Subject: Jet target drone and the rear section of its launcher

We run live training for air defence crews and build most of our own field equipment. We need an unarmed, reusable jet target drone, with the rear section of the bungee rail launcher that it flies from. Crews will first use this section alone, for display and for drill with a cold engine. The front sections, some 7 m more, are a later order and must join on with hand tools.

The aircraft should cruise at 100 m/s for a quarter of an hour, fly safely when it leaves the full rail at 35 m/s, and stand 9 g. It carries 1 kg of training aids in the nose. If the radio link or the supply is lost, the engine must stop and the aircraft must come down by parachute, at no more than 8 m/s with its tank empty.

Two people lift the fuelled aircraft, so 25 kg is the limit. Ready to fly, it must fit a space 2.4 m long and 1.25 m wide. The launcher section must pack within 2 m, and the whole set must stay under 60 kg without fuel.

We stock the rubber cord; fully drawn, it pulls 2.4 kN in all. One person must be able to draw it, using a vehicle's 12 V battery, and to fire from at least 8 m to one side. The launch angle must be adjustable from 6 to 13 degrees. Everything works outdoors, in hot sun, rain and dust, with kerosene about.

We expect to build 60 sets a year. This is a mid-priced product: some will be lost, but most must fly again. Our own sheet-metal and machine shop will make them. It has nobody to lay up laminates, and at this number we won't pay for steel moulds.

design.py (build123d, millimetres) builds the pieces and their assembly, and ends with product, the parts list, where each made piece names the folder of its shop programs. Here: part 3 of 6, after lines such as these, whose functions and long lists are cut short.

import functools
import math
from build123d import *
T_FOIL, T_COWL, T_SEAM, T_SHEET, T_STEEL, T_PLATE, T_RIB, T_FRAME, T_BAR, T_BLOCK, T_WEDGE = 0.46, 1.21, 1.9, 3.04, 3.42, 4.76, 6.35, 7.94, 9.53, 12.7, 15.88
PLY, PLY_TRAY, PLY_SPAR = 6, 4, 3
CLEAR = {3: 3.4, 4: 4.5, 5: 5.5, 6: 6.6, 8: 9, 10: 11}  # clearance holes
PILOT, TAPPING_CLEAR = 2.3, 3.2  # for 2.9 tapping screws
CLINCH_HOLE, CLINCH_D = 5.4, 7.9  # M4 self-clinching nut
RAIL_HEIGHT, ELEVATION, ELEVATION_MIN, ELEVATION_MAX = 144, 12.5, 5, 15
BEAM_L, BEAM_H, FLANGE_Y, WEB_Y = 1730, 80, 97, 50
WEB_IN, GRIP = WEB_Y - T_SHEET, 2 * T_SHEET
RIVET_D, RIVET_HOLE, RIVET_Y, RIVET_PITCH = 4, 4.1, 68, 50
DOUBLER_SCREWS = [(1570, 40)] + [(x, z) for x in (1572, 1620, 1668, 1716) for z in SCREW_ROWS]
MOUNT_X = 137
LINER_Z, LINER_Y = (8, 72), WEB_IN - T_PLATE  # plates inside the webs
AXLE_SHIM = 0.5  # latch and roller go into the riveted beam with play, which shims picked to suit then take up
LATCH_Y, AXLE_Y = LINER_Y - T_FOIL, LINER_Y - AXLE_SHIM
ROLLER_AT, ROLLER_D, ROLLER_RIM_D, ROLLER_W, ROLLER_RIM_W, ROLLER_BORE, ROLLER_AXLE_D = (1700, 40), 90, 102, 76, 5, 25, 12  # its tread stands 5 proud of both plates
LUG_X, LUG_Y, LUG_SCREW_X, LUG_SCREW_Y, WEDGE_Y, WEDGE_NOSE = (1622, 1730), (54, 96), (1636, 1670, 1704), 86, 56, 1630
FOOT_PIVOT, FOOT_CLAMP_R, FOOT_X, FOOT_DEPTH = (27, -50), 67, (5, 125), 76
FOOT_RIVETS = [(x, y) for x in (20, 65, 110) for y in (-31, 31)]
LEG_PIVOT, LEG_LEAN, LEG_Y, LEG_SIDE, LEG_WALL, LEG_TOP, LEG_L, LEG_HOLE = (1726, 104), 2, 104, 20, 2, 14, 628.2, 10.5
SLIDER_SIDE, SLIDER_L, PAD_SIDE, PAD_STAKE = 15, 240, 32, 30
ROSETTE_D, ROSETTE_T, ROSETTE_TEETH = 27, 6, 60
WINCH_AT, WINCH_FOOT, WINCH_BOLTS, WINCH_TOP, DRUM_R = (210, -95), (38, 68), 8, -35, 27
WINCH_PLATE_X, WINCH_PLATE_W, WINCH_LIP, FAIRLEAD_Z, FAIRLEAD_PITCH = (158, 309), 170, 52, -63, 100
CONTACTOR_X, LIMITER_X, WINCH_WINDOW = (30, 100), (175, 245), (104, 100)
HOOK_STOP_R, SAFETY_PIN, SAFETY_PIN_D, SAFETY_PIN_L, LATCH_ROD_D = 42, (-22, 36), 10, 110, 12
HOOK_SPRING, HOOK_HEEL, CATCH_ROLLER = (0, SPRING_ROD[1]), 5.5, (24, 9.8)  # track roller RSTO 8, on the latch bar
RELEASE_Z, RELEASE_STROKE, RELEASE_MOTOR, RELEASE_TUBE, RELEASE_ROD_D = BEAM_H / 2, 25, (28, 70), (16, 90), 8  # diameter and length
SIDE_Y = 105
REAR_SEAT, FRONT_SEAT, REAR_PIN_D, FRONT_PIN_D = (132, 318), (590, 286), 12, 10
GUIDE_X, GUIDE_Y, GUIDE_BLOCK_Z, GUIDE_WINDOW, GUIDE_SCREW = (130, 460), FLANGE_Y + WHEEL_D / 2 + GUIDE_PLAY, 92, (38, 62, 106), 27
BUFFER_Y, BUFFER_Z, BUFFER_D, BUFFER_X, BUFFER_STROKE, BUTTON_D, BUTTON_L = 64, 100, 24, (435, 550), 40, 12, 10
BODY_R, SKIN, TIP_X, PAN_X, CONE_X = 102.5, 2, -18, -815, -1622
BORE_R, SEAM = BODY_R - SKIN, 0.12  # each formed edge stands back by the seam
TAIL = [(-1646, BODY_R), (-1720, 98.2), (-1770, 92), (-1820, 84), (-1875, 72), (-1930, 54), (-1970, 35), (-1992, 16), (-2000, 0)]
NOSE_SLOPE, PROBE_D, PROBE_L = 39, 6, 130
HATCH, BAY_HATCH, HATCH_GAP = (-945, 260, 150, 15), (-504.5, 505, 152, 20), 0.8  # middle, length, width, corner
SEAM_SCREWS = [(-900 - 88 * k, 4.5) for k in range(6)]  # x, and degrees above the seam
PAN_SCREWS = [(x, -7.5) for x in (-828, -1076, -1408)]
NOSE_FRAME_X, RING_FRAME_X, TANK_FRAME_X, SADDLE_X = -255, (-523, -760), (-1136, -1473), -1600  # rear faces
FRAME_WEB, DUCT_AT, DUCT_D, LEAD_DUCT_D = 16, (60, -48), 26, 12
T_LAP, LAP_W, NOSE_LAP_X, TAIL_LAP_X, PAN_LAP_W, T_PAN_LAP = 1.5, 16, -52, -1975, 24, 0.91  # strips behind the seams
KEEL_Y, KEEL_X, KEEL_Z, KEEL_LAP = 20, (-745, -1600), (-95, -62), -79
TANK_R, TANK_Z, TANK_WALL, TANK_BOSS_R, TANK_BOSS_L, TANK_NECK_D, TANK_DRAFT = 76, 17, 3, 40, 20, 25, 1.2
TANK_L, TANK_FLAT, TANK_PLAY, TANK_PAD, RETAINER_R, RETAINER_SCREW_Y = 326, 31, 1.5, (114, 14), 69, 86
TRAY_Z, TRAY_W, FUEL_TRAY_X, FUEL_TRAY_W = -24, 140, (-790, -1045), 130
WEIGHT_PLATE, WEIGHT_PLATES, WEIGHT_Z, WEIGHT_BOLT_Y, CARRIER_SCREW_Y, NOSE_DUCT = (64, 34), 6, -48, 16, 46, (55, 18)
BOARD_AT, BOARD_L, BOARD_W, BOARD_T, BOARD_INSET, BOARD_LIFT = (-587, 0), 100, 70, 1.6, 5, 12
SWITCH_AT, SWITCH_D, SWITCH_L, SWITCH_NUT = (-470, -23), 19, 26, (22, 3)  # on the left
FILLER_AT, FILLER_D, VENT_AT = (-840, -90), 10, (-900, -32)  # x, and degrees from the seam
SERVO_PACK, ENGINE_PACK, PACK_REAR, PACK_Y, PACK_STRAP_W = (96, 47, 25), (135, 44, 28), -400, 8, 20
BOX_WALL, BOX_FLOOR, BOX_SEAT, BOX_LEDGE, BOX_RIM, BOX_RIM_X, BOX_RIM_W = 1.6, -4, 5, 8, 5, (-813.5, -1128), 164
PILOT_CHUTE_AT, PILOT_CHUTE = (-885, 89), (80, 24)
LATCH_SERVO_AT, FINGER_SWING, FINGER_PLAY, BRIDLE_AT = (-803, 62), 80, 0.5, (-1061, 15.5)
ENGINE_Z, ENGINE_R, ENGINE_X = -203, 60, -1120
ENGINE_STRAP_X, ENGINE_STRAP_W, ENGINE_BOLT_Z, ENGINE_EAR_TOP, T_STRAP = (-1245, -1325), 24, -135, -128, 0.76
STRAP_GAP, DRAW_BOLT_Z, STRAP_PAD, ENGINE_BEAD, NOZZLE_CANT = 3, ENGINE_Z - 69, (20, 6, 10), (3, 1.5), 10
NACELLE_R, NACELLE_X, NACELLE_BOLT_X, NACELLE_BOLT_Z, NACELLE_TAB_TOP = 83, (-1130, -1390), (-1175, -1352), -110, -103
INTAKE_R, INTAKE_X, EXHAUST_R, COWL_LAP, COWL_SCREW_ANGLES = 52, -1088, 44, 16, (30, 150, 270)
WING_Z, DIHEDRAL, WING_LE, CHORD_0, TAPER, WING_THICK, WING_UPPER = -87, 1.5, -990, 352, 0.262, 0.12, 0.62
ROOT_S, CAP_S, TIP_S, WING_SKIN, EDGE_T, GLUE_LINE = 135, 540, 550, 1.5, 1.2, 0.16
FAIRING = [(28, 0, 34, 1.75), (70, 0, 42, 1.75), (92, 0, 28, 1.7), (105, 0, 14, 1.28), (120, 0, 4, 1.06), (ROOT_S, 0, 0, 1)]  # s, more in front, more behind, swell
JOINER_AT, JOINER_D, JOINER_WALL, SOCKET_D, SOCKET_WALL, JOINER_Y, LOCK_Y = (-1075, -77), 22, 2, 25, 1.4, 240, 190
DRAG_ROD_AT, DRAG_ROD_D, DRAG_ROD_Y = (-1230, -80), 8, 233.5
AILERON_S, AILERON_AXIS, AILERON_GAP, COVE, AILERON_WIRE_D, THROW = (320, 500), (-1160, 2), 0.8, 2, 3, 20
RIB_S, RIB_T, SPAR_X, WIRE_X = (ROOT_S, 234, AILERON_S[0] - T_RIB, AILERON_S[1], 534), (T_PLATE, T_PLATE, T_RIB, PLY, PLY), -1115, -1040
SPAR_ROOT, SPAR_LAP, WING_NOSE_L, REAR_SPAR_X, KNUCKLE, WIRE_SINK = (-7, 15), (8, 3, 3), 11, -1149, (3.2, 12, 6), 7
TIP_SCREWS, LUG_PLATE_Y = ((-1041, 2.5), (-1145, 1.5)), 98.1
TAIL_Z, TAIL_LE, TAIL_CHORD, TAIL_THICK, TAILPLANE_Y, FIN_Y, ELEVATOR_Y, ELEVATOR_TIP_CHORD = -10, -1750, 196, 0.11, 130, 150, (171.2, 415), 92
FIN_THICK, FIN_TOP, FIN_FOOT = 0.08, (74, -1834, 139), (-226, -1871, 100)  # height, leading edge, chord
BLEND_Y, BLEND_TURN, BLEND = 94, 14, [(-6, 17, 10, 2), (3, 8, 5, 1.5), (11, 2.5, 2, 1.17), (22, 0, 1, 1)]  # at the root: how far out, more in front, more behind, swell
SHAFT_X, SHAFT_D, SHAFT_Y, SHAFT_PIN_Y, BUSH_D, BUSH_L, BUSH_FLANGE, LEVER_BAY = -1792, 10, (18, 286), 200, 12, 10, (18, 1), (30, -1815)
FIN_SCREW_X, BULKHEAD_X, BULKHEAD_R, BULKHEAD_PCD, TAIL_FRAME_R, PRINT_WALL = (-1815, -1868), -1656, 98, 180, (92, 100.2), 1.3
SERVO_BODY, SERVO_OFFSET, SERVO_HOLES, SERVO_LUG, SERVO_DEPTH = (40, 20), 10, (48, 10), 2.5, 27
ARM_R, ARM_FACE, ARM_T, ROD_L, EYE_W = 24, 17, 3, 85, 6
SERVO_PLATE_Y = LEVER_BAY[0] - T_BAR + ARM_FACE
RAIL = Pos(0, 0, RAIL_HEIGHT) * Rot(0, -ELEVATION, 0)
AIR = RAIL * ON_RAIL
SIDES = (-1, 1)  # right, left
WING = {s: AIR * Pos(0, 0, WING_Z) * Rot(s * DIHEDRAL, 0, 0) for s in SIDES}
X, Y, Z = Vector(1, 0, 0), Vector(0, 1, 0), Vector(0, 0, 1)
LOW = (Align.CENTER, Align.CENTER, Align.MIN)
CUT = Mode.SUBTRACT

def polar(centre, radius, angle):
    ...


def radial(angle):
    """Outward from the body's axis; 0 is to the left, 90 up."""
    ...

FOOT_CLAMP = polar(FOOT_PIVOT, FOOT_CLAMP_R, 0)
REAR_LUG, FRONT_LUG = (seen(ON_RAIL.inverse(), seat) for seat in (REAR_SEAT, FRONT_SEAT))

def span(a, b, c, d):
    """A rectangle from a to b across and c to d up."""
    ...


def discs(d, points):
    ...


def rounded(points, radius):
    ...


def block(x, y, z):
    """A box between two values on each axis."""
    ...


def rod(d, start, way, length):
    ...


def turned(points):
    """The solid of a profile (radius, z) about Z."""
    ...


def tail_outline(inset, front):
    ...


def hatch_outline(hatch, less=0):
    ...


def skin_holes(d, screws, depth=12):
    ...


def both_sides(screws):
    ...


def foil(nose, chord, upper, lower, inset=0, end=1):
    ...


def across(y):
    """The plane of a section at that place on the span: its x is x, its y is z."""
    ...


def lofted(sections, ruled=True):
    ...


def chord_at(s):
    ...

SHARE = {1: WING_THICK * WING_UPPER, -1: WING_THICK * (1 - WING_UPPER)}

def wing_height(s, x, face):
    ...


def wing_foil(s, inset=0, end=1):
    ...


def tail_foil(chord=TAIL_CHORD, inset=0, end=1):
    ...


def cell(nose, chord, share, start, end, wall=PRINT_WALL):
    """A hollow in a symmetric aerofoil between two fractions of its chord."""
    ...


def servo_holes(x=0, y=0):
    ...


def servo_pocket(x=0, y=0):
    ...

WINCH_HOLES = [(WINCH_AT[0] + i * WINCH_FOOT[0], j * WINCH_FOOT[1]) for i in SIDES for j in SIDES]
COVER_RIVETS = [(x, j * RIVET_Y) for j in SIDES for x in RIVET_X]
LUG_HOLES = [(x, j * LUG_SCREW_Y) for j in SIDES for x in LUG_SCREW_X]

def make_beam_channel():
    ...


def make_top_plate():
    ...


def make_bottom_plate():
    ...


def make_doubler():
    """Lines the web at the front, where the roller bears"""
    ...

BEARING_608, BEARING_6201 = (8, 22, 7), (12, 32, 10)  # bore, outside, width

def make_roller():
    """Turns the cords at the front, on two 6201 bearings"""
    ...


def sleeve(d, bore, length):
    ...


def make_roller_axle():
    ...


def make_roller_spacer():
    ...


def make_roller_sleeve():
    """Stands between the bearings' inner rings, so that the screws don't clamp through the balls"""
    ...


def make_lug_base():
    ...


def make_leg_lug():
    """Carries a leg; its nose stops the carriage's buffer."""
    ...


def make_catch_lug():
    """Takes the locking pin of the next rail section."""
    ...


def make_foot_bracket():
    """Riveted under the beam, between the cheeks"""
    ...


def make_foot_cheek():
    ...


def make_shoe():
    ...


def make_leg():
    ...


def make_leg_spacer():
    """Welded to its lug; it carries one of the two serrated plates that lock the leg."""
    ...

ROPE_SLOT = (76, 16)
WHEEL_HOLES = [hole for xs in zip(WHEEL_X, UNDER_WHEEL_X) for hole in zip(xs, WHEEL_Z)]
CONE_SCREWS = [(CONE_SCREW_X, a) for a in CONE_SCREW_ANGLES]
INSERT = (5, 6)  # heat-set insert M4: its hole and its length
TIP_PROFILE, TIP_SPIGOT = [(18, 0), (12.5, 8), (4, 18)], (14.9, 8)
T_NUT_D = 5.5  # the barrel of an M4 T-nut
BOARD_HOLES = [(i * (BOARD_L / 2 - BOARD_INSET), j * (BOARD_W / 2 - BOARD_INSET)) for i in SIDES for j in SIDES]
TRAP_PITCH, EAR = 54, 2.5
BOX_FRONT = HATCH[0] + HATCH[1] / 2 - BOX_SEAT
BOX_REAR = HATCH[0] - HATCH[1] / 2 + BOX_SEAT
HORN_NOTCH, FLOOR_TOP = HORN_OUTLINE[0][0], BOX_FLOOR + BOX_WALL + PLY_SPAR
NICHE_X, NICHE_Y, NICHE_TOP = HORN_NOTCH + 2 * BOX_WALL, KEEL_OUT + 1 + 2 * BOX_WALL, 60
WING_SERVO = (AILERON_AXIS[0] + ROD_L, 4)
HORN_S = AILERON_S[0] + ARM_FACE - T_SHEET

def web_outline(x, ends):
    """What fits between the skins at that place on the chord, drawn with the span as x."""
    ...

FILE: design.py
def make_spar():
    """At 9 g it has 280 MPa at the socket rib, without help from the skins"""
    shoulder = RIB_S[1] + RIB_T[1]
    with BuildPart() as part:
        with BuildSketch():
            add(web_outline(SPAR_X, (ROOT_S, CAP_S)))
            add([span(0, shoulder, z, 40 * face) for face, z in zip(SIDES, SPAR_ROOT)], mode=CUT)
            add([span(s - 0.1, s + t + 0.1, z, 40) for s, t, z in zip(RIB_S[2:], RIB_T[2:], SPAR_LAP)], mode=CUT)
        extrude(amount=T_SHEET)
    return part.part


def make_rear_spar():
    """Closes the wing ahead of the aileron"""
    with BuildPart() as part:
        with BuildSketch():
            add(web_outline(REAR_SPAR_X, AILERON_S))
        extrude(amount=PLY_SPAR)
    return part.part


def tube(d, wall, length):
    with BuildPart() as part:
        Cylinder(d / 2, length, align=LOW)
        Cylinder(d / 2 - wall, length, align=LOW, mode=CUT)
    return part.part


def make_wing_joiner():
    with BuildPart() as part:
        add(tube(JOINER_D, JOINER_WALL, 2 * JOINER_Y))
        chamfer(edges().filter_by(GeomType.CIRCLE).group_by(SortBy.RADIUS)[-1], 1)
        add([rod(CLEAR[4], (0, 0, JOINER_Y + j * LOCK_Y), -Y, JOINER_D) for j in SIDES], mode=CUT)
    return part.part


JOINER_PLUG_D, JOINER_PLUG_L = JOINER_D - 2 * JOINER_WALL - 0.2, 14


def make_joiner_plug():
    """Bonded in the joiner, as the nut of a wing's locking screw"""
    with BuildPart() as part:
        Cylinder(JOINER_PLUG_D / 2, JOINER_PLUG_L, align=LOW)
        add(rod(4, (0, JOINER_D, JOINER_PLUG_L / 2), -Y, 2 * JOINER_D), mode=CUT)
    return part.part


SOCKET_Y = (ROOT_S + 0.5, JOINER_Y + 4)


def make_wing_socket():
    with BuildPart() as part:
        add(tube(SOCKET_D, SOCKET_WALL, SOCKET_Y[1] - SOCKET_Y[0]))
        add(rod(CLEAR[4], (0, 0, LOCK_Y - SOCKET_Y[0]), -Y, SOCKET_D), mode=CUT)
    return part.part


def make_drag_rod():
    with BuildPart() as part:
        Cylinder(DRAG_ROD_D / 2, 2 * DRAG_ROD_Y, align=LOW)
        chamfer(edges().filter_by(GeomType.CIRCLE), 1)
    return part.part


def make_aileron_wire():
    """Bonded in the wing tip only, and drawn out with it."""
    with BuildPart() as part:
        Cylinder(AILERON_WIRE_D / 2, CAP_S + WIRE_SINK - RIB_S[2], align=LOW)
        chamfer(edges().filter_by(GeomType.CIRCLE), 0.5)
    return part.part


def aileron_section(s):
    """A round nose that turns inside the skins, then the wing's own section."""
    (x, z), tail = AILERON_AXIS, WING_LE - chord_at(s)
    r = min(abs(wing_height(s, x, face) - z) for face in SIDES) - WING_SKIN - 0.7
    top, bottom = ([(u, wing_height(s, u, face)) for u in (x - 7, (x + tail) / 2, tail + 1e-6)] for face in (1, -1))
    return Face(Wire([Edge.make_three_point_arc((x, z - r), (x + r, z), (x, z + r)), Edge.make_line((x, z + r), top[0]), Edge.make_three_point_arc(*top),
                      Edge.make_line(top[2], bottom[2]), Edge.make_three_point_arc(*bottom[::-1]), Edge.make_line(bottom[0], (x, z - r))]))


AILERON_ENDS = (AILERON_S[0] + AILERON_GAP, AILERON_S[1] - AILERON_GAP)
RELIEF_S = (HORN_S + T_SHEET + 3, AILERON_ENDS[1] - KNUCKLE[1])


def aileron(side):
    """It turns on a drilled knuckle at each end; between them the wire runs free in the hollow."""
    ends, (x, z), (bore, _, relief) = AILERON_ENDS, AILERON_AXIS, KNUCKLE
    def hollow(s):
        back = (x + WING_LE - chord_at(s)) / 2 - 4
        return rounded([(u, wing_height(s, u, face) - face * PRINT_WALL) for u, face in ((x - 11, 1), (back, 1), (back, -1), (x - 11, -1))], 0)
    with BuildPart() as part:
        add(lofted([across(s) * aileron_section(s) for s in ends]))
        add(lofted([across(s) * hollow(s) for s in AILERON_S]), mode=CUT)
        add(rod(bore, (x, 0, z), Y, TIP_S), mode=CUT)
        with BuildSketch(across(RELIEF_S[1])):
            SlotCenterPoint((x - 6, z), (x, z), relief)
        extrude(amount=RELIEF_S[1] - RELIEF_S[0], mode=CUT)
        add(block((x - 5.6, x + 20), (HORN_S - 0.1, HORN_S + T_SHEET + 0.1), (-30, z + 5.6)), mode=CUT)
        if side < 0:
            mirror(about=Plane.XZ, mode=Mode.REPLACE)
    return part.part


def make_left_aileron():
    return aileron(1)


def make_right_aileron():
    return aileron(-1)


def make_aileron_horn():
    """On the hinge wire, bonded in the aileron's slot"""
    with BuildPart() as part:
        with BuildSketch():
            add(rounded([(-5.5, 5.5), (5.5, 5.5), (4.5, -ARM_R - 4.5), (-5.5, -ARM_R - 4.5)], 3))
            add(discs(AILERON_WIRE_D + 0.3, [(0, 0)]) + discs(3, [(0, -ARM_R)]), mode=CUT)
        extrude(amount=T_SHEET)
    return part.part


def wing_tip(side):
    with BuildPart() as part:
        add(lofted([across(s) * wing_foil(s) for s in (CAP_S, TIP_S)]))
        add([rod(TAPPING_CLEAR, (x, CAP_S, z), Y, TIP_S - CAP_S) for x, z in TIP_SCREWS], mode=CUT)
        add(rod(AILERON_WIRE_D + 0.2, (AILERON_AXIS[0], CAP_S, AILERON_AXIS[1]), Y, WIRE_SINK + 0.5), mode=CUT)
        if side < 0:
            mirror(about=Plane.XZ, mode=Mode.REPLACE)
    return part.part


def make_left_wing_tip():
    return wing_tip(1)


def make_right_wing_tip():
    return wing_tip(-1)


LUG_OUTLINE = [(-1057, -62), (-1100, -62), (-1243, -71), (-1243, -89), (-1125, -96), (FRONT_LUG[0] - 11, FRONT_LUG[1] - 10), (FRONT_LUG[0] + 11, FRONT_LUG[1] - 10), (-1057, -96)]


def make_lug_plate():
    """Hangs from the joiner and the drag rod, and carries a front launch pin. It floats in the fairing's slot until both rods are through, and is then bedded in epoxy."""
    with BuildPart() as part:
        with BuildSketch():
            add(rounded(LUG_OUTLINE, 5))
            add(discs(JOINER_D + 0.25, [JOINER_AT]) + discs(DRAG_ROD_D + 0.25, [DRAG_ROD_AT]) + discs(CLEAR[6], [FRONT_LUG]), mode=CUT)
        extrude(amount=T_PLATE)
    return part.part


LUG_PIN_L, LUG_WASHER = 12, (12, 6.4, 1.6)  # washers under the pins set the width between the carriage's frames


def make_lug_pin():
    with BuildPart() as part:
        add(sleeve(FRONT_PIN_D, 6, LUG_PIN_L))
    return part.part


def root_fairing(side):
    """Blends the wing into the belly."""
    tilt = AIR.inverse() * WING[1]
    def section(s, front, rear, swell):
        chord = chord_at(ROOT_S) + TAPER * (ROOT_S - s) + front + rear
        return tilt * (across(s) * foil(WING_LE + front, chord, SHARE[1] * swell * chord_at(ROOT_S) / chord, SHARE[-1] * chord_at(ROOT_S) / chord))
    def pocket(a, b):
        return rounded([(x, wing_height(ROOT_S, x, face) - face * 2.2) for x, face in ((a, 1), ((a + b) / 2, 1), (b, 1), (b, -1), ((a + b) / 2, -1), (a, -1))], 1.5)
    with BuildPart() as part:
        add(lofted([section(*row) for row in FAIRING], ruled=False))
        add(rod(2 * BODY_R, X * -900, -X, 600).rotate(Axis.X, 180), mode=CUT)
        for a, b, depth in ((-1006, -1053, 90), (-1096, -1160, 27), (-1164, -1220, 27), (-1242, -1275, 27)):
            extrude(tilt * (across(ROOT_S + 1) * pocket(a, b)), depth + 1, tilt.y_axis.direction * -1, mode=CUT)
        slot = rounded([(-1055.5, -60.5), (-1100, -60.5), (-1244.5, -69.5), (-1244.5, -130), (-1055.5, -130)], 0)
        extrude(across(LUG_PLATE_Y - 0.1) * slot, T_PLATE + 0.2, Y, mode=CUT)
        add([rod(d + 3, (x, 0, z), Y, TIP_S) for d, (x, z) in ((JOINER_D, JOINER_AT), (DRAG_ROD_D, DRAG_ROD_AT))], mode=CUT)
        if side < 0:
            mirror(about=Plane.XZ, mode=Mode.REPLACE)
    return part.part


def make_left_fairing():
    return root_fairing(1)


def make_right_fairing():
    return root_fairing(-1)


# Tail; tailplane, fins and elevators are drawn about the tailplane's chord

TAIL_SERVO_X, FIN_SCREW_SINK = SHAFT_X + ROD_L, 12
TAIL_SLOT_END_W, DRIVER_HOLE_D = 3.4, 7
BUSH_SEAT, ELEVATOR_PIN, ELEVATOR_BORE = BUSH_D - 0.02, (3, 18), SHAFT_D + 0.1  # seats and bore are reamed or drilled after printing
LEVER_PLAY = 1.2  # in the sun, tailplane and fin grow more than the shaft
BUSH_Y, SHAFT_WAY_D = LEVER_BAY[0] + LEVER_PLAY, 13
BAY_Y = BUSH_Y + BUSH_FLANGE[1]


def tail_slot(j):
    """The tailplane's section with a glue gap; it ends as wide as the router's cutter"""
    with BuildSketch() as sketch:
        with Locations((0, -j * TAIL_Z)):
            add(tail_foil(inset=-0.12, end=0.97))
            with Locations((TAIL_LE - TAIL_CHORD + 20, 0)):
                SlotCenterToCenter(38, TAIL_SLOT_END_W)
    return sketch.sketch.face()


def tail_screws(j):
    return [(x, a + 90 * j) for x, a in CONE_SCREWS if radial(a).Y * j > 0]


def tail_shell(j):
    """One side of the tail cone, drawn lying on its seam."""
    with BuildPart() as part:
        add(Solid.revolve(tail_outline(0, CONE_X), 360, Axis.X).rotate(Axis.X, -90))
        add(Solid.revolve(tail_outline(SKIN, CONE_X + 5), 360, Axis.X).rotate(Axis.X, -90), mode=CUT)
        add(block((CONE_X - SEAM, TAIL[-1][0] - 1), (-BODY_R - 1, BODY_R + 1), (SEAM, BODY_R + 1)), mode=Mode.INTERSECT)
        extrude(tail_slot(j), BODY_R + 1, Z, mode=CUT)
        add(skin_holes(CLEAR[4], tail_screws(j)), mode=CUT)
        add(rod(DRIVER_HOLE_D, (SHAFT_X, 0, LEVER_Y), Y * j, BODY_R), mode=CUT)  # for the lever's screw
    return part.part


def make_right_tail_shell():
    return tail_shell(-1)


def make_left_tail_shell():
    return tail_shell(1)


def make_tail_lap():
    """Bonded behind the seam of the tail shells, one above and one below"""
    room = lambda inset: Solid.revolve(tail_outline(inset, CONE_X), 360, Axis.X)
    with BuildPart() as part:
        add(block((BULKHEAD_X - T_SHEET - SEAM, TAIL_LAP_X), (-LAP_W / 2, LAP_W / 2), (0, BODY_R)))
        add(room(SKIN + 0.05), mode=Mode.INTERSECT)
        add(room(SKIN + T_LAP), mode=CUT)
    return part.part


TAIL_CELLS = [(0.03, 0.17), (0.365, 0.57), (0.635, 0.92)]  # clear of the shaft and the fins' screws


def tail_cells(half_span, cells=TAIL_CELLS):
    return [extrude(across(0) * cell(TAIL_LE, TAIL_CHORD, TAIL_THICK / 2, *ends), half_span, Y, both=True, mode=Mode.PRIVATE) for ends in cells]


def make_tailplane():
    """Passes through the tail cone, with a bay for the elevators' levers."""
    with BuildPart() as part:
        extrude(across(0) * tail_foil(), TAILPLANE_Y, Y, both=True)
        add(tail_cells(TAILPLANE_Y), mode=CUT)
        add(block((LEVER_BAY[1], TAIL_LE + 1), (-BAY_Y, BAY_Y), (-20, 20)), mode=CUT)
        add(rod(BUSH_SEAT, (SHAFT_X, -TAILPLANE_Y, 0), Y, 2 * TAILPLANE_Y), mode=CUT)
        add([rod(SHAFT_WAY_D, (SHAFT_X, j * (BAY_Y + BUSH_L), 0), Y * j, TAILPLANE_Y) for j in SIDES], mode=CUT)
        add([rod(PILOT, (x, j * TAILPLANE_Y, 0), -Y * j, 14) for x in FIN_SCREW_X for j in SIDES], mode=CUT)
    return part.part


def tail_blend(side):
    """Blends the tailplane into the cone; it slides on before the fin."""
    def section(out, front, rear, swell):
        chord = TAIL_CHORD / math.cos(math.radians(BLEND_TURN)) + front + rear
        share = TAIL_THICK / 2 * swell * TAIL_CHORD / chord
        return Pos(TAIL_LE, BLEND_Y + out) * Rot(0, 0, BLEND_TURN) * (across(0) * foil(front, chord, share, share, -1))

    with BuildPart() as part:
        add(lofted([section(*row) for row in BLEND], ruled=False))
        add(Solid.revolve(tail_outline(-0.05, CONE_X), 360, Axis.X).rotate(Axis.X, 180).translate(Z * -TAIL_Z), mode=CUT)
        extrude(across(0) * tail_foil(inset=-0.12), TAILPLANE_Y, Y, mode=CUT)
        if side < 0:
            mirror(about=Plane.XZ, mode=Mode.REPLACE)
    return part.part


def make_left_tail_blend():
    return tail_blend(1)


def make_right_tail_blend():
    return tail_blend(-1)


def make_fin():
    """Drawn about its own middle plane, with a length of tailplane on each side."""
    half = FIN_Y - TAILPLANE_Y
    level = lambda z: Plane.XY.offset(z)
    root = (0, TAIL_LE - 3, TAIL_CHORD + 4)
    section = lambda z, nose, chord: level(z) * foil(nose, chord, FIN_THICK / 2, FIN_THICK / 2)
    def hollow(z, tip, ends):
        f = z / tip[0]
        return level(z) * cell(root[1] + f * (tip[1] - root[1]), root[2] + f * (tip[2] - root[2]), FIN_THICK / 2, *ends)
    with BuildPart() as part:
        add(lofted([section(*row) for row in (FIN_FOOT, root, FIN_TOP)]))
        extrude(across(0) * tail_foil(), half, Y, both=True)
        for ends in ((0.12, 0.44), (0.46, 0.82)):  # open at the foot, for the powder
            add(lofted([hollow(FIN_FOOT[0] - 1, FIN_FOOT, ends), hollow(0, FIN_TOP, ends), hollow(FIN_TOP[0] - 2, FIN_TOP, ends)]), mode=CUT)
        add([rod(12, (x, -half, 0), Y, 2 * half) for x in FIN_SCREW_X] + [rod(BUSH_D + 4, (SHAFT_X, -half, 0), Y, 2 * half)])
        add(tail_cells(half, TAIL_CELLS[1:]), mode=CUT)
        add(rod(BUSH_SEAT, (SHAFT_X, -half, 0), Y, 2 * half), mode=CUT)
        add([rod(TAPPING_CLEAR, (x, -half, 0), Y, 2 * half) for x in FIN_SCREW_X], mode=CUT)
        add([rod(6.5, (x, j * half, 0), -Y * j, FIN_SCREW_SINK) for x in FIN_SCREW_X for j in SIDES], mode=CUT)
    return part.part


def make_elevator():
    """The tailplane's outer panel turns as a whole; drawn as the left one. With its pin driven out it slides off the shaft."""
    chord = lambda y: TAIL_CHORD + (y - ELEVATOR_Y[0]) / (ELEVATOR_Y[1] - ELEVATOR_Y[0]) * (ELEVATOR_TIP_CHORD - TAIL_CHORD)
    with BuildPart() as part:
        add(lofted([across(y) * tail_foil(chord(y)) for y in ELEVATOR_Y]))
        for ends in (lambda c: (0.04, (TAIL_LE - SHAFT_X - 7) / c), lambda c: ((TAIL_LE - SHAFT_X + 7) / c, 0.88)):  # before and behind the shaft
            add(lofted([across(y) * cell(TAIL_LE, chord(y), TAIL_THICK / 2, *ends(chord(y))) for y in (ELEVATOR_Y[0] - 1, ELEVATOR_Y[1] - 2)]), mode=CUT)
        add([rod(ELEVATOR_BORE, (SHAFT_X, 0, 0), Y, SHAFT_Y[1] + 4), rod(ELEVATOR_PIN[0] - 0.02, (SHAFT_X, SHAFT_PIN_Y, -20), Z, 40)], mode=CUT)
    return part.part


LEVER_Y = LEVER_BAY[0] - T_BAR / 2


def make_elevator_shaft():
    """Cross-drilled for the lever's screw and the elevator's pin"""
    with BuildPart() as part:
        Cylinder(SHAFT_D / 2, SHAFT_Y[1] - SHAFT_Y[0], align=LOW)
        chamfer(edges().filter_by(GeomType.CIRCLE), 1)
        add([rod(d, (0, -SHAFT_D, y - SHAFT_Y[0]), Y, 2 * SHAFT_D) for d, y in ((3, LEVER_Y), (ELEVATOR_PIN[0] - 0.02, SHAFT_PIN_Y))], mode=CUT)
    return part.part


LEVER_HUB = 9


def make_elevator_lever():
    with BuildPart() as part:
        with BuildSketch():
            add(rounded([(-LEVER_HUB, -LEVER_HUB), (LEVER_HUB, -LEVER_HUB), (LEVER_HUB, LEVER_HUB), (5, ARM_R + 5), (-5, ARM_R + 5), (-LEVER_HUB, LEVER_HUB)], 4))
            add(discs(SHAFT_D + 0.1, [(0, 0)]) + discs(3, [(0, ARM_R)]), mode=CUT)
        extrude(amount=T_BAR)
        add(rod(3.1, (0, -LEVER_HUB, T_BAR / 2), Y, 2 * LEVER_HUB + 2), mode=CUT)
    return part.part


SERVO_TAB, BULKHEAD_SCREWS = 24, [polar((0, 0), BULKHEAD_PCD / 2, a) for a in (90, 210, 330)]


def make_tail_frame():
    """Bonded into the tail shells; the bulkhead is screwed to its lugs"""
    with BuildPart() as part:
        with BuildSketch():
            Circle(TAIL_FRAME_R[1])
            Circle(TAIL_FRAME_R[0], mode=CUT)
            add(discs(14, BULKHEAD_SCREWS))
            add(discs(3, BULKHEAD_SCREWS), mode=CUT)
        extrude(amount=T_SHEET)
    return part.part


def make_tail_bulkhead():
    """Carries the two servo plates, and comes out with them"""
    with BuildPart() as part:
        with BuildSketch():
            Circle(BULKHEAD_R)
            add([span(j * (SERVO_PLATE_Y - 0.15), j * (SERVO_PLATE_Y + T_PLATE + 0.15), TAIL_Z - SERVO_TAB / 2 - 0.05, TAIL_Z + SERVO_TAB / 2 + 0.05) for j in SIDES], mode=CUT)
            add(rounded([(-30, -75), (30, -75), (30, 72), (-30, 72)], 14), mode=CUT)
            add(discs(CLEAR[3], BULKHEAD_SCREWS) + discs(30, [(-62, 36), (62, 36)]) + discs(18, [(j * (DUCT_AT[0] - 6), DUCT_AT[1]) for j in SIDES]), mode=CUT)
        extrude(amount=PLY)
    return part.part


def make_servo_plate():
    """Drawn about its servo's axis"""
    shoulder = BULKHEAD_X - TAIL_SERVO_X
    with BuildPart() as part:
        with BuildSketch():
            add(span(-24, shoulder, -19, 19))
            fillet(vertices().group_by(Axis.X)[0], 6)
            add(span(shoulder, shoulder + PLY, -SERVO_TAB / 2, SERVO_TAB / 2))
            add([servo_pocket()] + discs(3, servo_holes()), mode=CUT)
        extrude(amount=T_PLATE)
    return part.part


def make_power_board():
    """From the servo pack it feeds servos, autopilot and the fuel valve's stop circuit"""
    with BuildPart() as part:
        with BuildSketch():
            Rectangle(BOARD_L, BOARD_W)
            add(discs(3.2, BOARD_HOLES), mode=CUT)
        extrude(amount=BOARD_T)
    return part.part


# Bought parts

CAP_HEAD = {3: 5.5, 4: 7, 5: 8.5, 6: 10, 8: 13}
BUTTON_HEAD = {3: 5.7, 4: 7.6, 5: 9.5, 6: 10.5, 8: 14}
HEXAGON = {3: (5.5, 2, 2.4, 4), 5: (8, 3.5, 4.7, 6.2), 6: (10, 4, 5.2, 7), 8: (13, 5.3, 6.8, 9.2), 10: (16, 6.4, 8.4, 11.4)}  # across flats, head, nut, nut with its insert


def socket(d, top, depth):
    return Solid.extrude(Pos(Z * top) * rounded([polar((0, 0), d / 2, a) for a in range(0, 360, 60)], 0), -Z * depth)


def make_cap_screw(d, length):
    with BuildPart() as part:
        add(turned([(0, -length), (d / 2, -length), (d / 2, 0), (CAP_HEAD[d] / 2, 0), (CAP_HEAD[d] / 2, 0.9 * d), (0.45 * CAP_HEAD[d], d), (0, d)]))
        add(socket(0.9 * d, d, d / 2), mode=CUT)
    return part.part


def domed_head(d, length, head, height):
    with BuildPart() as part:
        with BuildSketch(Plane.XZ):
            with BuildLine():
                Polyline((0.25 * head, height), (0, height), (0, -length), (d / 2, -length), (d / 2, 0), (head / 2, 0), (head / 2, 0.25 * height))
                RadiusArc((0.25 * head, height), (head / 2, 0.25 * height), 0.55 * head)
            make_face()
        revolve(axis=Axis.Z)
        add(socket(0.42 * head, height, 0.6 * height), mode=CUT)
    return part.part


def make_button_screw(d, length):
    return domed_head(d, length, BUTTON_HEAD[d], 0.55 * d)


def make_tapping_screw(length):
    return domed_head(2.9, length, 5.5, 2.4)


def make_bolt(d, length):
    with BuildPart() as part:
        with BuildSketch():
            RegularPolygon(HEXAGON[d][0] / 2, 6, major_radius=False)
        extrude(amount=HEXAGON[d][1])
        add(rod(d, (0, 0, 0), -Z, length))
    return part.part


def make_lock_nut(d):
    flats, _, nut, whole = HEXAGON[d]
    with BuildPart() as part:
        with BuildSketch():
            RegularPolygon(flats / 2, 6, major_radius=False)
        extrude(amount=nut)
        Cylinder(0.45 * flats, whole, align=LOW)
        Cylinder(d / 2, whole, align=LOW, mode=CUT)
    return part.part


def make_clinch_nut():
    return solid(turned([(2, -0.9), (CLINCH_HOLE / 2, -0.9), (CLINCH_HOLE / 2, 0), (CLINCH_D / 2, 0), (CLINCH_D / 2, 2), (2, 2)]))


def make_insert():
    return solid(rod(INSERT[0], (0, 0, 0), -Z, INSERT[1]), less=[rod(4, (0, 0, 0), -Z, INSERT[1])])


def make_t_nut():
    return solid(turned([(2, -PLY), (T_NUT_D / 2, -PLY), (T_NUT_D / 2, 0), (7.5, 0), (7.5, 1), (2, 1)]))


def make_rivet(d, grip):
    head, height = 0.875 * d, 0.6 * d
    with BuildPart() as part:
        with BuildSketch(Plane.XZ):
            with BuildLine():
                RadiusArc((0, height), (head, 0), 0.94 * d)
                Polyline((head, 0), (d / 2, 0), (d / 2, -grip), (head, -grip))
                RadiusArc((head, -grip), (0, -grip - height), 0.94 * d)
                Line((0, -grip - height), (0, height))
            make_face()
        revolve(axis=Axis.Z)
    return part.part


def ring(d, bore, length):
    return tube(d, (d - bore) / 2, length)


def solid(*shapes, less=()):
    with BuildPart() as part:
        add(list(shapes))
        if less:
            add(list(less), mode=CUT)
    return part.part


WINCH_GEAR_Y, WINCH_MOTOR_Y, WINCH_PAD = (-115, -80), (80, 190), WINCH_TOP - WINCH_AT[1]


def make_winch_frame():
    """Gear case, both drum supports and the tie rod."""
    with BuildPart() as part:
        with BuildSketch(Plane.XZ.offset(48)) as support:
            Circle(52)
            add(rounded([(-48, WINCH_PAD), (48, WINCH_PAD), (48, 0), (-48, 0)], 3))
            add(rounded([(30, 0), (66, -28), (66, -46), (20, -46)], 5))
        extrude(amount=32)
        extrude(across(80) * support.sketch_local, 32, -Y)
        add([rod(110, Y * WINCH_GEAR_Y[0], Y, WINCH_GEAR_Y[1] - WINCH_GEAR_Y[0]), rod(7, (57, -50, -37), Y, 100)])
        add(rod(30.2, Y * -70, Y, 140), mode=CUT)
        add([rod(8, (x - WINCH_AT[0], y, WINCH_PAD), -Z, 17) for x, y in WINCH_HOLES], mode=CUT)
    return part.part


def make_winch_drum():
    """Bare, without its rope."""
    return solid(rod(2 * DRUM_R - 5, Y * -47, Y, 94), rod(30, Y * -69, Y, 138), *[rod(92, Y * j * 47.5, -Y * j, 3) for j in SIDES], less=[rod(6, (34, 40, 0), Y, 10)])


def make_winch_motor():
    with BuildPart() as part:
        add(rod(82, Y * WINCH_MOTOR_Y[0], Y, WINCH_MOTOR_Y[1] - WINCH_MOTOR_Y[0]))
        fillet(edges().sort_by(Axis.Y)[-1], 8)
        add([rod(6, (0, 165, z), -X, 52) for z in (-12, 12)])
    return part.part


def make_winch_knob():
    """Frees the drum from the gears; its axis is z."""
    with BuildPart() as part:
        Cylinder(53, 38, align=LOW)
        fillet(edges().sort_by(Axis.Z)[-1], 5)
        with BuildSketch(Plane.XY.offset(38)):
            Circle(33)
            with PolarLocations(34, 6):
                SlotOverall(26, 13)
            Circle(15, mode=CUT)
        extrude(amount=14)
        fillet(faces().sort_by(Axis.Z)[-1].outer_wire().edges(), 2.5)
    return part.part


def make_winch_knob_cap():
    return solid(rod(30, (0, 0, 0), Z, 14), less=[socket(12, 14, 5)])


def make_fairlead():
    with BuildPart() as part:
        with BuildSketch():
            RectangleRounded(124, 42, 12)
            SlotOverall(*ROPE_SLOT, mode=CUT)
        extrude(amount=10)
        fillet(faces().sort_by(Axis.Z)[-1].edges(), 3)
        add([rod(CLEAR[6], (j * FAIRLEAD_PITCH / 2, 0, 0), Z, 10) for j in SIDES], mode=CUT)
    return part.part


def flanged_box(size, pitch, flange, hole):
    """A unit's case with two screw ears."""
    with BuildPart() as part:
        Box(*size, align=LOW)
        fillet(edges().filter_by(Axis.Z), 4)
        with BuildSketch():
            RectangleRounded(pitch + 12, 20, 4)
            add(discs(hole, [(j * pitch / 2, 0) for j in SIDES]), mode=CUT)
        extrude(amount=flange)
    return part.part


def make_contactor():
    return flanged_box((54, 48, 40), CONTACTOR_X[1] - CONTACTOR_X[0], 3, CLEAR[4])


def make_load_limiter():
    return flanged_box((54, 40, 24), LIMITER_X[1] - LIMITER_X[0], 3, CLEAR[4])


RELEASE_REACH = MOUNT_X + T_BAR / 2 - HOOK_HEEL - 0.5


def make_release_actuator():
    """Motor and threaded tube; z = 0 is the shoulder between them."""
    (motor, back), (d, length) = RELEASE_MOTOR, RELEASE_TUBE
    return solid(rod(motor, (0, 0, 0), -Z, back), rod(d, (0, 0, 0), Z, length), less=[rod(RELEASE_ROD_D + 0.06, (0, 0, 0), Z, length)])


def make_release_rod():
    with BuildPart() as part:
        add(rod(RELEASE_ROD_D, Z * RELEASE_STROKE, Z, RELEASE_REACH - RELEASE_STROKE))
        fillet(edges().sort_by(Axis.Z)[-1], 3.5)
    return part.part


HOOK_LOOP = (-23.85, 17, 5)  # its middle, its radius, and its wire's


def make_winch_hook():
    middle, loop, wire = HOOK_LOOP
    with BuildPart() as part:
        with BuildSketch(Plane(X * middle, x_dir=X.rotate(Axis.Z, -70), z_dir=X.rotate(Axis.Z, -160))):
            with Locations((loop, 0)):
                Circle(wire)
        revolve(axis=Axis((middle, 0, 0), Z), revolution_arc=250)
        with BuildSketch(Plane.XY.offset(-8)):
            add(rounded([(middle - loop + 6, -7), (middle - loop + 6, 7), (-100, 13), (-100, -13)], 5))
            add(discs(11, [(-88, 0)]), mode=CUT)
        extrude(amount=16)
    return part.part


STRAP_PATH = [((-60, 0, -8.5), (24, 0, 0)), ((-59, 0, -20), (28, 4, 0)), ((-62, 14, -75), (30, 8, 0)), ((-78, 45, -145), (24, 14, 0)), ((-98, 76, -170), (18, 22, 2)),
              ((-150, 104, -167), (14, 22, 12)), ((-205, 135, -155), (10, 18, 12)), ((-238, 158, -138), (8, 16, 4))]  # middle and width


def make_pull_strap():
    points, sections = [Vector(p) for p, _ in STRAP_PATH], []
    for k, (_, wide) in enumerate(STRAP_PATH):
        ahead = points[min(k + 1, len(points) - 1)] - points[max(k - 1, 0)]
        a, b = Vector(wide) / 2, ahead.cross(Vector(wide)).normalized() * 0.8
        sections.append(Wire.make_polygon([points[k] + a + b, points[k] + a - b, points[k] - a - b, points[k] - a + b]))
    x = STRAP_PATH[0][0][0]
    return solid(Solid.make_loft(sections), block((x - 13, x + 13), (-12.2, 12.2), (-9.6, 9.6)), less=[block((x - 14, x + 14), (-10.6, 10.6), (-8, 8))])


def make_hand_switch():
    with BuildPart() as part:
        add(rod(28, (0, 0, 14), Y, 80))
        fillet(edges().filter_by(GeomType.CIRCLE), 3)
    return part.part


def make_firing_box():
    return solid(brick((32, 42, 28), 5), rod(14, Z * 28, Z, 5), less=[rod(10, Z * 30, Z, 3)])


def make_battery_clamp():
    with BuildPart() as part:
        with BuildSketch():
            add(rounded([(0, -4), (26, -12), (76, -20), (78, -11), (36, 0), (78, 11), (76, 20), (26, 12), (0, 4)], 1.5))
        extrude(amount=16)
    return part.part


BUFFER_L = BUFFER_X[1] - BUFFER_X[0]

def make_buffer():
    """The shock absorber's threaded body; z = 0 is its front face."""
    return solid(rod(BUFFER_D, (0, 0, 0), -Z, BUFFER_L), less=[rod(8.06, (0, 0, 0), -Z, BUFFER_STROKE + 20)])


def make_buffer_rod():
    return solid(rod(8, Z * -20, Z, BUFFER_STROKE + 20), rod(BUTTON_D, Z * BUFFER_STROKE, Z, BUTTON_L))


def thin_nut(d, flats, height):
    with BuildPart() as part:
        with BuildSketch():
            RegularPolygon(flats / 2, 6, major_radius=False)
            Circle(d / 2, mode=CUT)
        extrude(amount=height)
    return part.part


def make_safety_pin():
    return solid(rod(SAFETY_PIN_D, (0, 0, 0), -Z, SAFETY_PIN_L), rod(16, (0, 0, 0), Z, 24), rod(12, (0, -24, 17), Y, 48))


PLUG_SIDE = LEG_SIDE - 2 * LEG_WALL + 0.08  # tight in the tube


def make_leg_cap():
    return solid(brick((LEG_SIDE, LEG_SIDE, 3), LEG_WALL + 1), Pos(Z * -6) * brick((PLUG_SIDE, PLUG_SIDE, 6)))


def make_servo():
    """Its output is the z axis; its lugs bear on z = 0."""
    length, width = SERVO_BODY
    with BuildPart() as part:
        with Locations((SERVO_OFFSET, 0, -SERVO_DEPTH)):
            Box(length, width, SERVO_DEPTH + 10, align=LOW)
        with Locations((SERVO_OFFSET, 0, 0)):
            Box(SERVO_HOLES[0] + 7, width, SERVO_LUG, align=LOW)
        Cylinder(6.5, 12, align=LOW)
        add([rod(TAPPING_CLEAR, (*p, 0), Z, SERVO_LUG) for p in servo_holes()] + [rod(6.1, Z * 2, Z, 10)], mode=CUT)
    return part.part


def make_servo_output():
    return solid(rod(6, Z * 2, Z, 13.5), less=[rod(3, Z * 15.5, -Z, 7)])


def make_servo_arm():
    with BuildPart() as part:
        with BuildSketch(Plane.XY.offset(ARM_FACE - ARM_T)):
            SlotCenterPoint((ARM_R / 2, 0), (ARM_R, 0), 8)
        extrude(amount=ARM_T)
        add(rod(11, Z * 12.5, Z, ARM_FACE - 12.5))
        add([rod(6, Z * 12, Z, 3.5), rod(3.2, Z * 12, Z, 6), rod(3, X * ARM_R, Z, ARM_FACE)], mode=CUT)
    return part.part


def make_pushrod():
    ends = (0, ROD_L)
    return solid(rod(3, (4, 0, EYE_W / 2), X, ROD_L - 8), *[rod(10, (x, 0, 1.3), Z, EYE_W - 2.6) for x in ends], *[rod(5, (x, 0, EYE_W / 2), X, 13) for x in (4, ROD_L - 17)],
                 less=[rod(5.06, X * x, Z, EYE_W) for x in ends])


def make_link_ball():
    """The screw clamps it, and the rod's eye turns on it; drawn as a spool."""
    return solid(turned([(1.55, 0), (3.2, 0), (3.2, 1.2), (2.5, 1.2), (2.5, EYE_W - 1.2), (3.2, EYE_W - 1.2), (3.2, EYE_W), (1.55, EYE_W)]))


def make_engine():
    """Starter, intake, diffuser, shaft tunnel, combustor and nozzle, along z from the starter's nose; +y is down.
    The nozzle is canted down, which halves the low engine's nose-up moment to 17 N m, against 21 from the elevators at the lowest flying speed."""
    mouth = Plane((0, 40 * math.tan(math.radians(NOZZLE_CANT)), 352), x_dir=X, z_dir=Z.rotate(Axis.X, -NOZZLE_CANT))
    nozzle = lambda wall: lofted([plane * discs(2 * (r - wall), [(0, 0)])[0] for plane, r in ((Plane.XY.offset(312), 40), (mouth, 36))])
    with BuildPart() as part:
        add(turned([(37, 50), (50, 62), (ENGINE_R, 92), (ENGINE_R, 255), (44, 278), (40, 312), (38.8, 312), (42, 278), (42, 262), (58.5, 248), (58.5, 98), (45, 90), (36, 78), (33, 60)]))
        add(nozzle(0) - nozzle(1.2))
        for x, j in ((ENGINE_STRAP_X[0], -1), (ENGINE_STRAP_X[0], 1), (ENGINE_STRAP_X[1], 1)):
            edge = ENGINE_X - x + j * (ENGINE_STRAP_W / 2 + 0.2)
            add(turned([(r, z) for r, ends in ((ENGINE_R - 1, (0, 1)), (ENGINE_R + ENGINE_BEAD[1], (1, 0))) for z in (edge + j * k * ENGINE_BEAD[0] for k in ends)]))
        add(turned([(0, 0), (9, 2), (16, 12), (16, 52), (0, 52)]))
        add(turned([(5.05, 98), (51, 98), (51, 104), (13, 106), (13, 258), (5.05, 258)]))
        add(turned([(20, 250), (20, 118), (50, 118), (50, 256), (48.5, 256), (48.5, 120), (21.5, 120), (21.5, 250)]))
        for a in range(30, 360, 120):
            add([rod(5, (12, 0, 36), (27, 0, 20), 36).rotate(Axis.Z, a), block((48, 59), (-1, 1), (99, 103)).rotate(Axis.Z, a)])
    return part.part


def make_engine_rotor():
    with BuildPart() as part:
        add(turned([(0, 53), (5, 56), (9, 76), (20, 90), (41, 95), (41, 97.5), (5, 97.5), (5, 259), (24, 264), (24, 274), (0, 290)]))
        with BuildSketch(Plane.XZ):
            add(rounded([(4, 62), (31, 62), (34, 79), (41, 89), (41, 96), (4, 96)], 0))
        vane = extrude(amount=0.6, both=True, mode=Mode.PRIVATE)
        blade = block((22, 40.5), (-0.7, 0.7), (-5, 5)).rotate(Axis.X, 35).translate(Z * 269)
        add([vane.rotate(Axis.Z, a) for a in range(0, 360, 45)] + [blade.rotate(Axis.Z, a) for a in range(0, 360, 24)])
    return part.part


def make_probe():
    return solid(turned([(1, -TIP_SPIGOT[1] - 10), (PROBE_D / 2 - 0.03, -TIP_SPIGOT[1] - 10), (PROBE_D / 2 - 0.03, PROBE_L + 12), (1.5, PROBE_L + 18), (1, PROBE_L + 18)]))


def make_stopper():
    """Bung, two nipples and the weighted pickup; z = 0 is the tank's face."""
    return solid(rod(TANK_NECK_D + 0.4, Z * -10, Z, 10), rod(32, (0, 0, 0), Z, 3), *[rod(4, (0, j * 7, 0), Z, 12) for j in SIDES], rod(5, (0, 0, 0), -Z, 300), rod(12, Z * -300, -Z, 22))


def make_pump():
    return solid(flanged_box((60, 28, 8), 76, EAR, CLEAR[3]), rod(26, (-30, 0, 16), X, 60))


def make_valve():
    return solid(flanged_box((22, 20, 12), 36, EAR, CLEAR[3]), rod(18, Z * 12, Z, 24))


def make_air_trap():
    return solid(rod(44, (-55, 0, 23), X, 110), flanged_box((30, 60, 8), TRAP_PITCH, EAR, CLEAR[3]).rotate(Axis.Z, 90), rod(20, (55, 0, 23), X, 10))


def make_filler():
    """Its flange lies on the skin; the coupling opens only to the fuel can's nozzle."""
    return solid(rod(FILLER_D + 6, (0, 0, 0), Z, 1.5), rod(FILLER_D, (0, 0, 0), -Z, 16), rod(4, (0, 0, 0), -Z, 22), less=[rod(5, Z * 1.5, -Z, 6)])


def make_main_switch():
    """Its flange lies on the skin."""
    return solid(rod(SWITCH_D + 4, (0, 0, 0), Z, 2), rod(SWITCH_D, (0, 0, 0), -Z, SWITCH_L), less=[block((-4, 4), (-0.8, 0.8), (-6, 2))])


def make_shaft_bush():
    """Its flange stands on z = 0."""
    return solid(ring(BUSH_D, SHAFT_D + 0.1, BUSH_L), ring(BUSH_FLANGE[0], SHAFT_D + 0.1, BUSH_FLANGE[1]))


def make_filter():
    return solid(rod(16, (-22, 0, 12), X, 44), block((-8, 8), (-8, 8), (0, 7)), rod(4, (-30, 0, 12), X, 60))


def brick(size, edge=2):
    with BuildPart() as part:
        Box(*size, align=LOW)
        fillet(edges().filter_by(Axis.Z), edge)
    return part.part


def pack_strap(width, height):
    """A loop round a pack and the tray; the tray's underside is z = 0."""
    return solid(block((-PACK_STRAP_W / 2, PACK_STRAP_W / 2), (-width / 2 - 1.5, width / 2 + 1.5), (-height - 1.5, PLY_TRAY + 1.5)),
                 less=[block((-20, 20), (-width / 2, width / 2), (-height, PLY_TRAY))])


def make_parachute():
    with BuildPart() as part:
        extrude(Pos(Z * FLOOR_TOP) * hatch_outline(HATCH, BOX_SEAT + 0.1), BODY_R, Z)
        add(rod(2 * (BORE_R - 12), X * -1100, X, 300), mode=Mode.INTERSECT)
        add([block((x - 24, x + 24), (-40, 40), (44, BODY_R)) for x in (BOX_FRONT, BOX_REAR)], mode=CUT)
        add(block((BOX_FRONT - 7, BOX_FRONT), (-BODY_R, BODY_R), (FLOOR_TOP, BODY_R)), mode=CUT)
        add(block((BOX_REAR, NICHE_X + 0.5), (-NICHE_Y - 0.5, NICHE_Y + 0.5), (FLOOR_TOP, BODY_R)), mode=CUT)
        add(rod(PILOT_CHUTE[0] + 8, (PILOT_CHUTE_AT[0], 0, PILOT_CHUTE_AT[1] - PILOT_CHUTE[1]), Z, 2 * PILOT_CHUTE[1]), mode=CUT)
    return part.part


# Placing

PLACES = {}


def lay(name, shape, places):
    """The copies of one piece; their places are kept for the order of assembly."""
    PLACES[name] = list(places)
    return [place * shape for place in PLACES[name]]


def at(frame, point, way=Z, x_dir=None):
    return frame * Plane(point, x_dir=x_dir, z_dir=way).location


def upright(frame, side, inner, thickness):
    """A flat piece drawn in x and z, its inner face that far from the middle."""
    return at(frame, (0, inner + thickness if side > 0 else -inner, 0), -Y, X)


def pair(frame, inner, thickness):
    return [upright(frame, j, inner, thickness) for j in SIDES]


def sideways(frame, points, y, out=1):
    """On both sides at each (x, z), pointing outward (1) or inward (-1)."""
    return [at(frame, (x, j * y, z), Y * j * out, X) for j in SIDES for x, z in points]


def through(frame, point, length):
    """A round piece that lies across the middle."""
    return [at(frame, (point[0], -length / 2, point[1]), Y, X)]


def on_skin(screws, radius=BODY_R):
    return [at(AIR, X * x + radial(a) * radius, radial(a)) for x, a in screws]


def round_nacelle(x):
    return [at(AIR, Vector(x, 0, ENGINE_Z) + radial(a) * NACELLE_R, radial(a)) for a in COWL_SCREW_ANGLES]


def frames_at(xs):
    return [at(AIR, X * x, X, Y) for x in xs]


if __name__ == "__main__":
    GROUND = Location()
    TAIL_PLANE = AIR * Pos(0, 0, TAIL_Z)
    WINCH = RAIL * Pos(WINCH_AT[0], 0, WINCH_AT[1])
    LEGS = [RAIL * Pos(LEG_PIVOT[0], j * (LEG_Y + LEG_SIDE / 2), LEG_PIVOT[1]) * Rot(0, ELEVATION + LEG_LEAN, 0) for j in SIDES]
    SLIDER_X = (SLIDER_SIDE - LEG_SIDE) / 2 + LEG_WALL
    AXLES = sideways(RAIL, WHEEL_HOLES, SIDE_Y, -1) + [at(RAIL, (x, j * GUIDE_Y, GUIDE_BLOCK_Z), -Z) for j in SIDES for x in GUIDE_X]
    ROLLER = through(RAIL, ROLLER_AT, ROLLER_W)[0]
    ROLLER_BEARINGS = [ROLLER * Pos(Z * z) for z in (0, ROLLER_W - BEARING_6201[2])]
    FLIP = Pos(Z * BEAM_H) * Rot(180, 0, 0)
    LUG_BASES = [RAIL * Pos(Z * (z + T_PLATE * (j < 0))) * Rot(180 * (j < 0), 0, 0) for z in (BEAM_H, -T_PLATE) for j in SIDES]
    BUFFERS = [at(RAIL, (BUFFER_X[1], j * BUFFER_Y, BUFFER_Z), X, Y) for j in SIDES]
    ENGINE = at(AIR, (ENGINE_X, 0, ENGINE_Z), -X, Y)
    TANK_MID, RETAINER_X = TANK_FRAME_X[0] - 0.5 - TANK_L / 2, TANK_FRAME_X[1] - PLY
    RELEASE = at(RAIL, (MOUNT_X + T_BAR / 2, 0, RELEASE_Z), -X, Y)
    CARRIER, STACK = at(AIR, (NOSE_FRAME_X, 0, WEIGHT_Z), X, Y), WEIGHT_PLATES * T_BLOCK
    STRAP_EAR = STRAP_GAP / 2 + T_STRAP
    FUEL_TOP = KEEL_Z[1] + T_SHEET
    SKIN_SCREWS, CLINCH_R = both_sides(SEAM_SCREWS) + both_sides(PAN_SCREWS) + CONE_SCREWS, math.sqrt((BORE_R - T_SEAM) ** 2 - CLINCH_D ** 2 / 4)
    hanging = lambda points, drop=0: [at(AIR, (*p, TRAY_Z - drop), -Z, X) for p in points]
    RIBS = lambda k: [upright(WING[j], j, RIB_S[k], RIB_T[k]) for j in SIDES]

    # The five servos: right and left aileron, right and left elevator, hatch latch. Each with its frame, place, axis, the way of its case and of its arm
    SERVO_SEATS = ([(WING[j], (WING_SERVO[0], j * AILERON_S[0], WING_SERVO[1]), Y * j, X, -Z) for j in SIDES]
                   + [(TAIL_PLANE, (TAIL_SERVO_X, j * SERVO_PLATE_Y, 0), -Y * j, X, Z) for j in SIDES] + [(AIR, (LATCH_SERVO_AT[0], 0, LATCH_SERVO_AT[1]), Z, Y, -X)])
    SERVOS = [at(frame, point, axis, case) for frame, point, axis, case, _ in SERVO_SEATS]
    ARMS = [at(frame, point, axis, arm) for frame, point, axis, _, arm in SERVO_SEATS]
    ROD_DROP = [WING_SERVO[1] - AILERON_AXIS[1]] * 2 + [0, 0]
    RODS = [at(frame, Vector(point) + axis * ARM_FACE + arm * ARM_R, axis, (-ROD_L, 0, -drop)) for (frame, point, axis, _, arm), drop in zip(SERVO_SEATS, ROD_DROP)]
    HAND_SWITCH, CLAMPS = Pos(-436, -126, 0) * Rot(0, 0, -10), [Pos(-195, 72, 0) * Rot(0, 0, 186), Pos(-250, 25, 0) * Rot(0, 0, 185)]

    assembly = Compound(children=[
        *lay("Shoe", make_shoe(), [GROUND]),  # Shoe
        *lay("Foot cheek", make_foot_cheek(), pair(GROUND, WEB_Y, T_PLATE)),  # Foot cheek
        *lay("Foot bolt", make_bolt(8, 20), sideways(RAIL, [FOOT_PIVOT, FOOT_CLAMP], WEB_Y + T_PLATE)),  # Foot bolt
        *lay("Foot nut", make_lock_nut(8), sideways(RAIL, [FOOT_PIVOT, FOOT_CLAMP], WEB_IN, -1)),  # Foot nut
        *lay("Foot bracket", make_foot_bracket(), [RAIL]),  # Foot bracket
        *lay("Bottom plate", make_bottom_plate(), [RAIL]),  # Bottom plate
        *lay("Beam channel", make_beam_channel(), [RAIL * FLIP, RAIL]),  # Beam channel
        *lay("Top plate", make_top_plate(), [RAIL * Pos(Z * (BEAM_H - T_SHEET))]),  # Top plate
        *lay("Rivet", make_rivet(RIVET_D, GRIP), [at(RAIL, (*p, -T_SHEET), -Z) for p in FOOT_RIVETS] + [at(RAIL, (*p, z), way) for z, way in ((0, -Z), (BEAM_H, Z)) for p in COVER_RIVETS]),  # Rivet
        *lay("Doubler", make_doubler(), pair(RAIL, LINER_Y, T_PLATE)),  # Doubler
        *lay("Doubler screw", make_cap_screw(5, 8), sideways(RAIL, DOUBLER_SCREWS, WEB_Y)),  # Doubler screw
        *lay("Roller", make_roller(), [ROLLER]),  # Roller
        *lay("Roller bearing outer", ring(32, 19, 10), ROLLER_BEARINGS),  # Roller bearing outer
        *lay("Roller bearing inner", ring(18.4, 12, 10), ROLLER_BEARINGS),  # Roller bearing inner
        *lay("Roller axle", make_roller_axle(), through(RAIL, ROLLER_AT, 2 * AXLE_Y)),  # Roller axle
        *lay("Roller spacer", make_roller_spacer(), sideways(RAIL, [ROLLER_AT], ROLLER_W / 2)),  # Roller spacer
        *lay("Roller sleeve", make_roller_sleeve(), [ROLLER * Pos(Z * BEARING_6201[2])]),  # Roller sleeve
        *lay("Roller shim", ring(14, 8.1, AXLE_SHIM), sideways(RAIL, [ROLLER_AT], AXLE_Y)),  # Roller shim
        *lay("Roller screw", make_button_screw(8, 20), sideways(RAIL, [ROLLER_AT], WEB_Y)),  # Roller screw
        *lay("Lug base", make_lug_base(), LUG_BASES),  # Lug base
        *lay("Leg lug", make_leg_lug(), pair(RAIL, WEDGE_Y, T_WEDGE)),  # Leg lug
        *lay("Catch lug", make_catch_lug(), pair(RAIL, WEDGE_Y, T_WEDGE)),  # Catch lug
        *lay("Lug screw", make_button_screw(5, 20), [at(RAIL, (*p, z), way) for z, way in ((BEAM_H + T_PLATE, Z), (-T_PLATE, -Z)) for p in LUG_HOLES]),  # Lug screw
        *lay("Lug nut", make_lock_nut(5), [at(RAIL, (*p, z), way) for z, way in ((BEAM_H - GRIP, -Z), (GRIP, Z)) for p in LUG_HOLES]),  # Lug nut
        *lay("Leg spacer", make_leg_spacer(), sideways(RAIL, [LEG_PIVOT], WEDGE_Y + T_WEDGE)),  # Leg spacer
        *lay("Lug rosette", ring(ROSETTE_D, LEG_HOLE, ROSETTE_T), sideways(RAIL, [LEG_PIVOT], LEG_Y - 2 * ROSETTE_T)),  # Lug rosette
        *lay("Leg bolt", make_bolt(10, 65), sideways(RAIL, [LEG_PIVOT], LEG_Y + LEG_SIDE)),  # Leg bolt
        *lay("Leg", make_leg(), LEGS),  # Leg
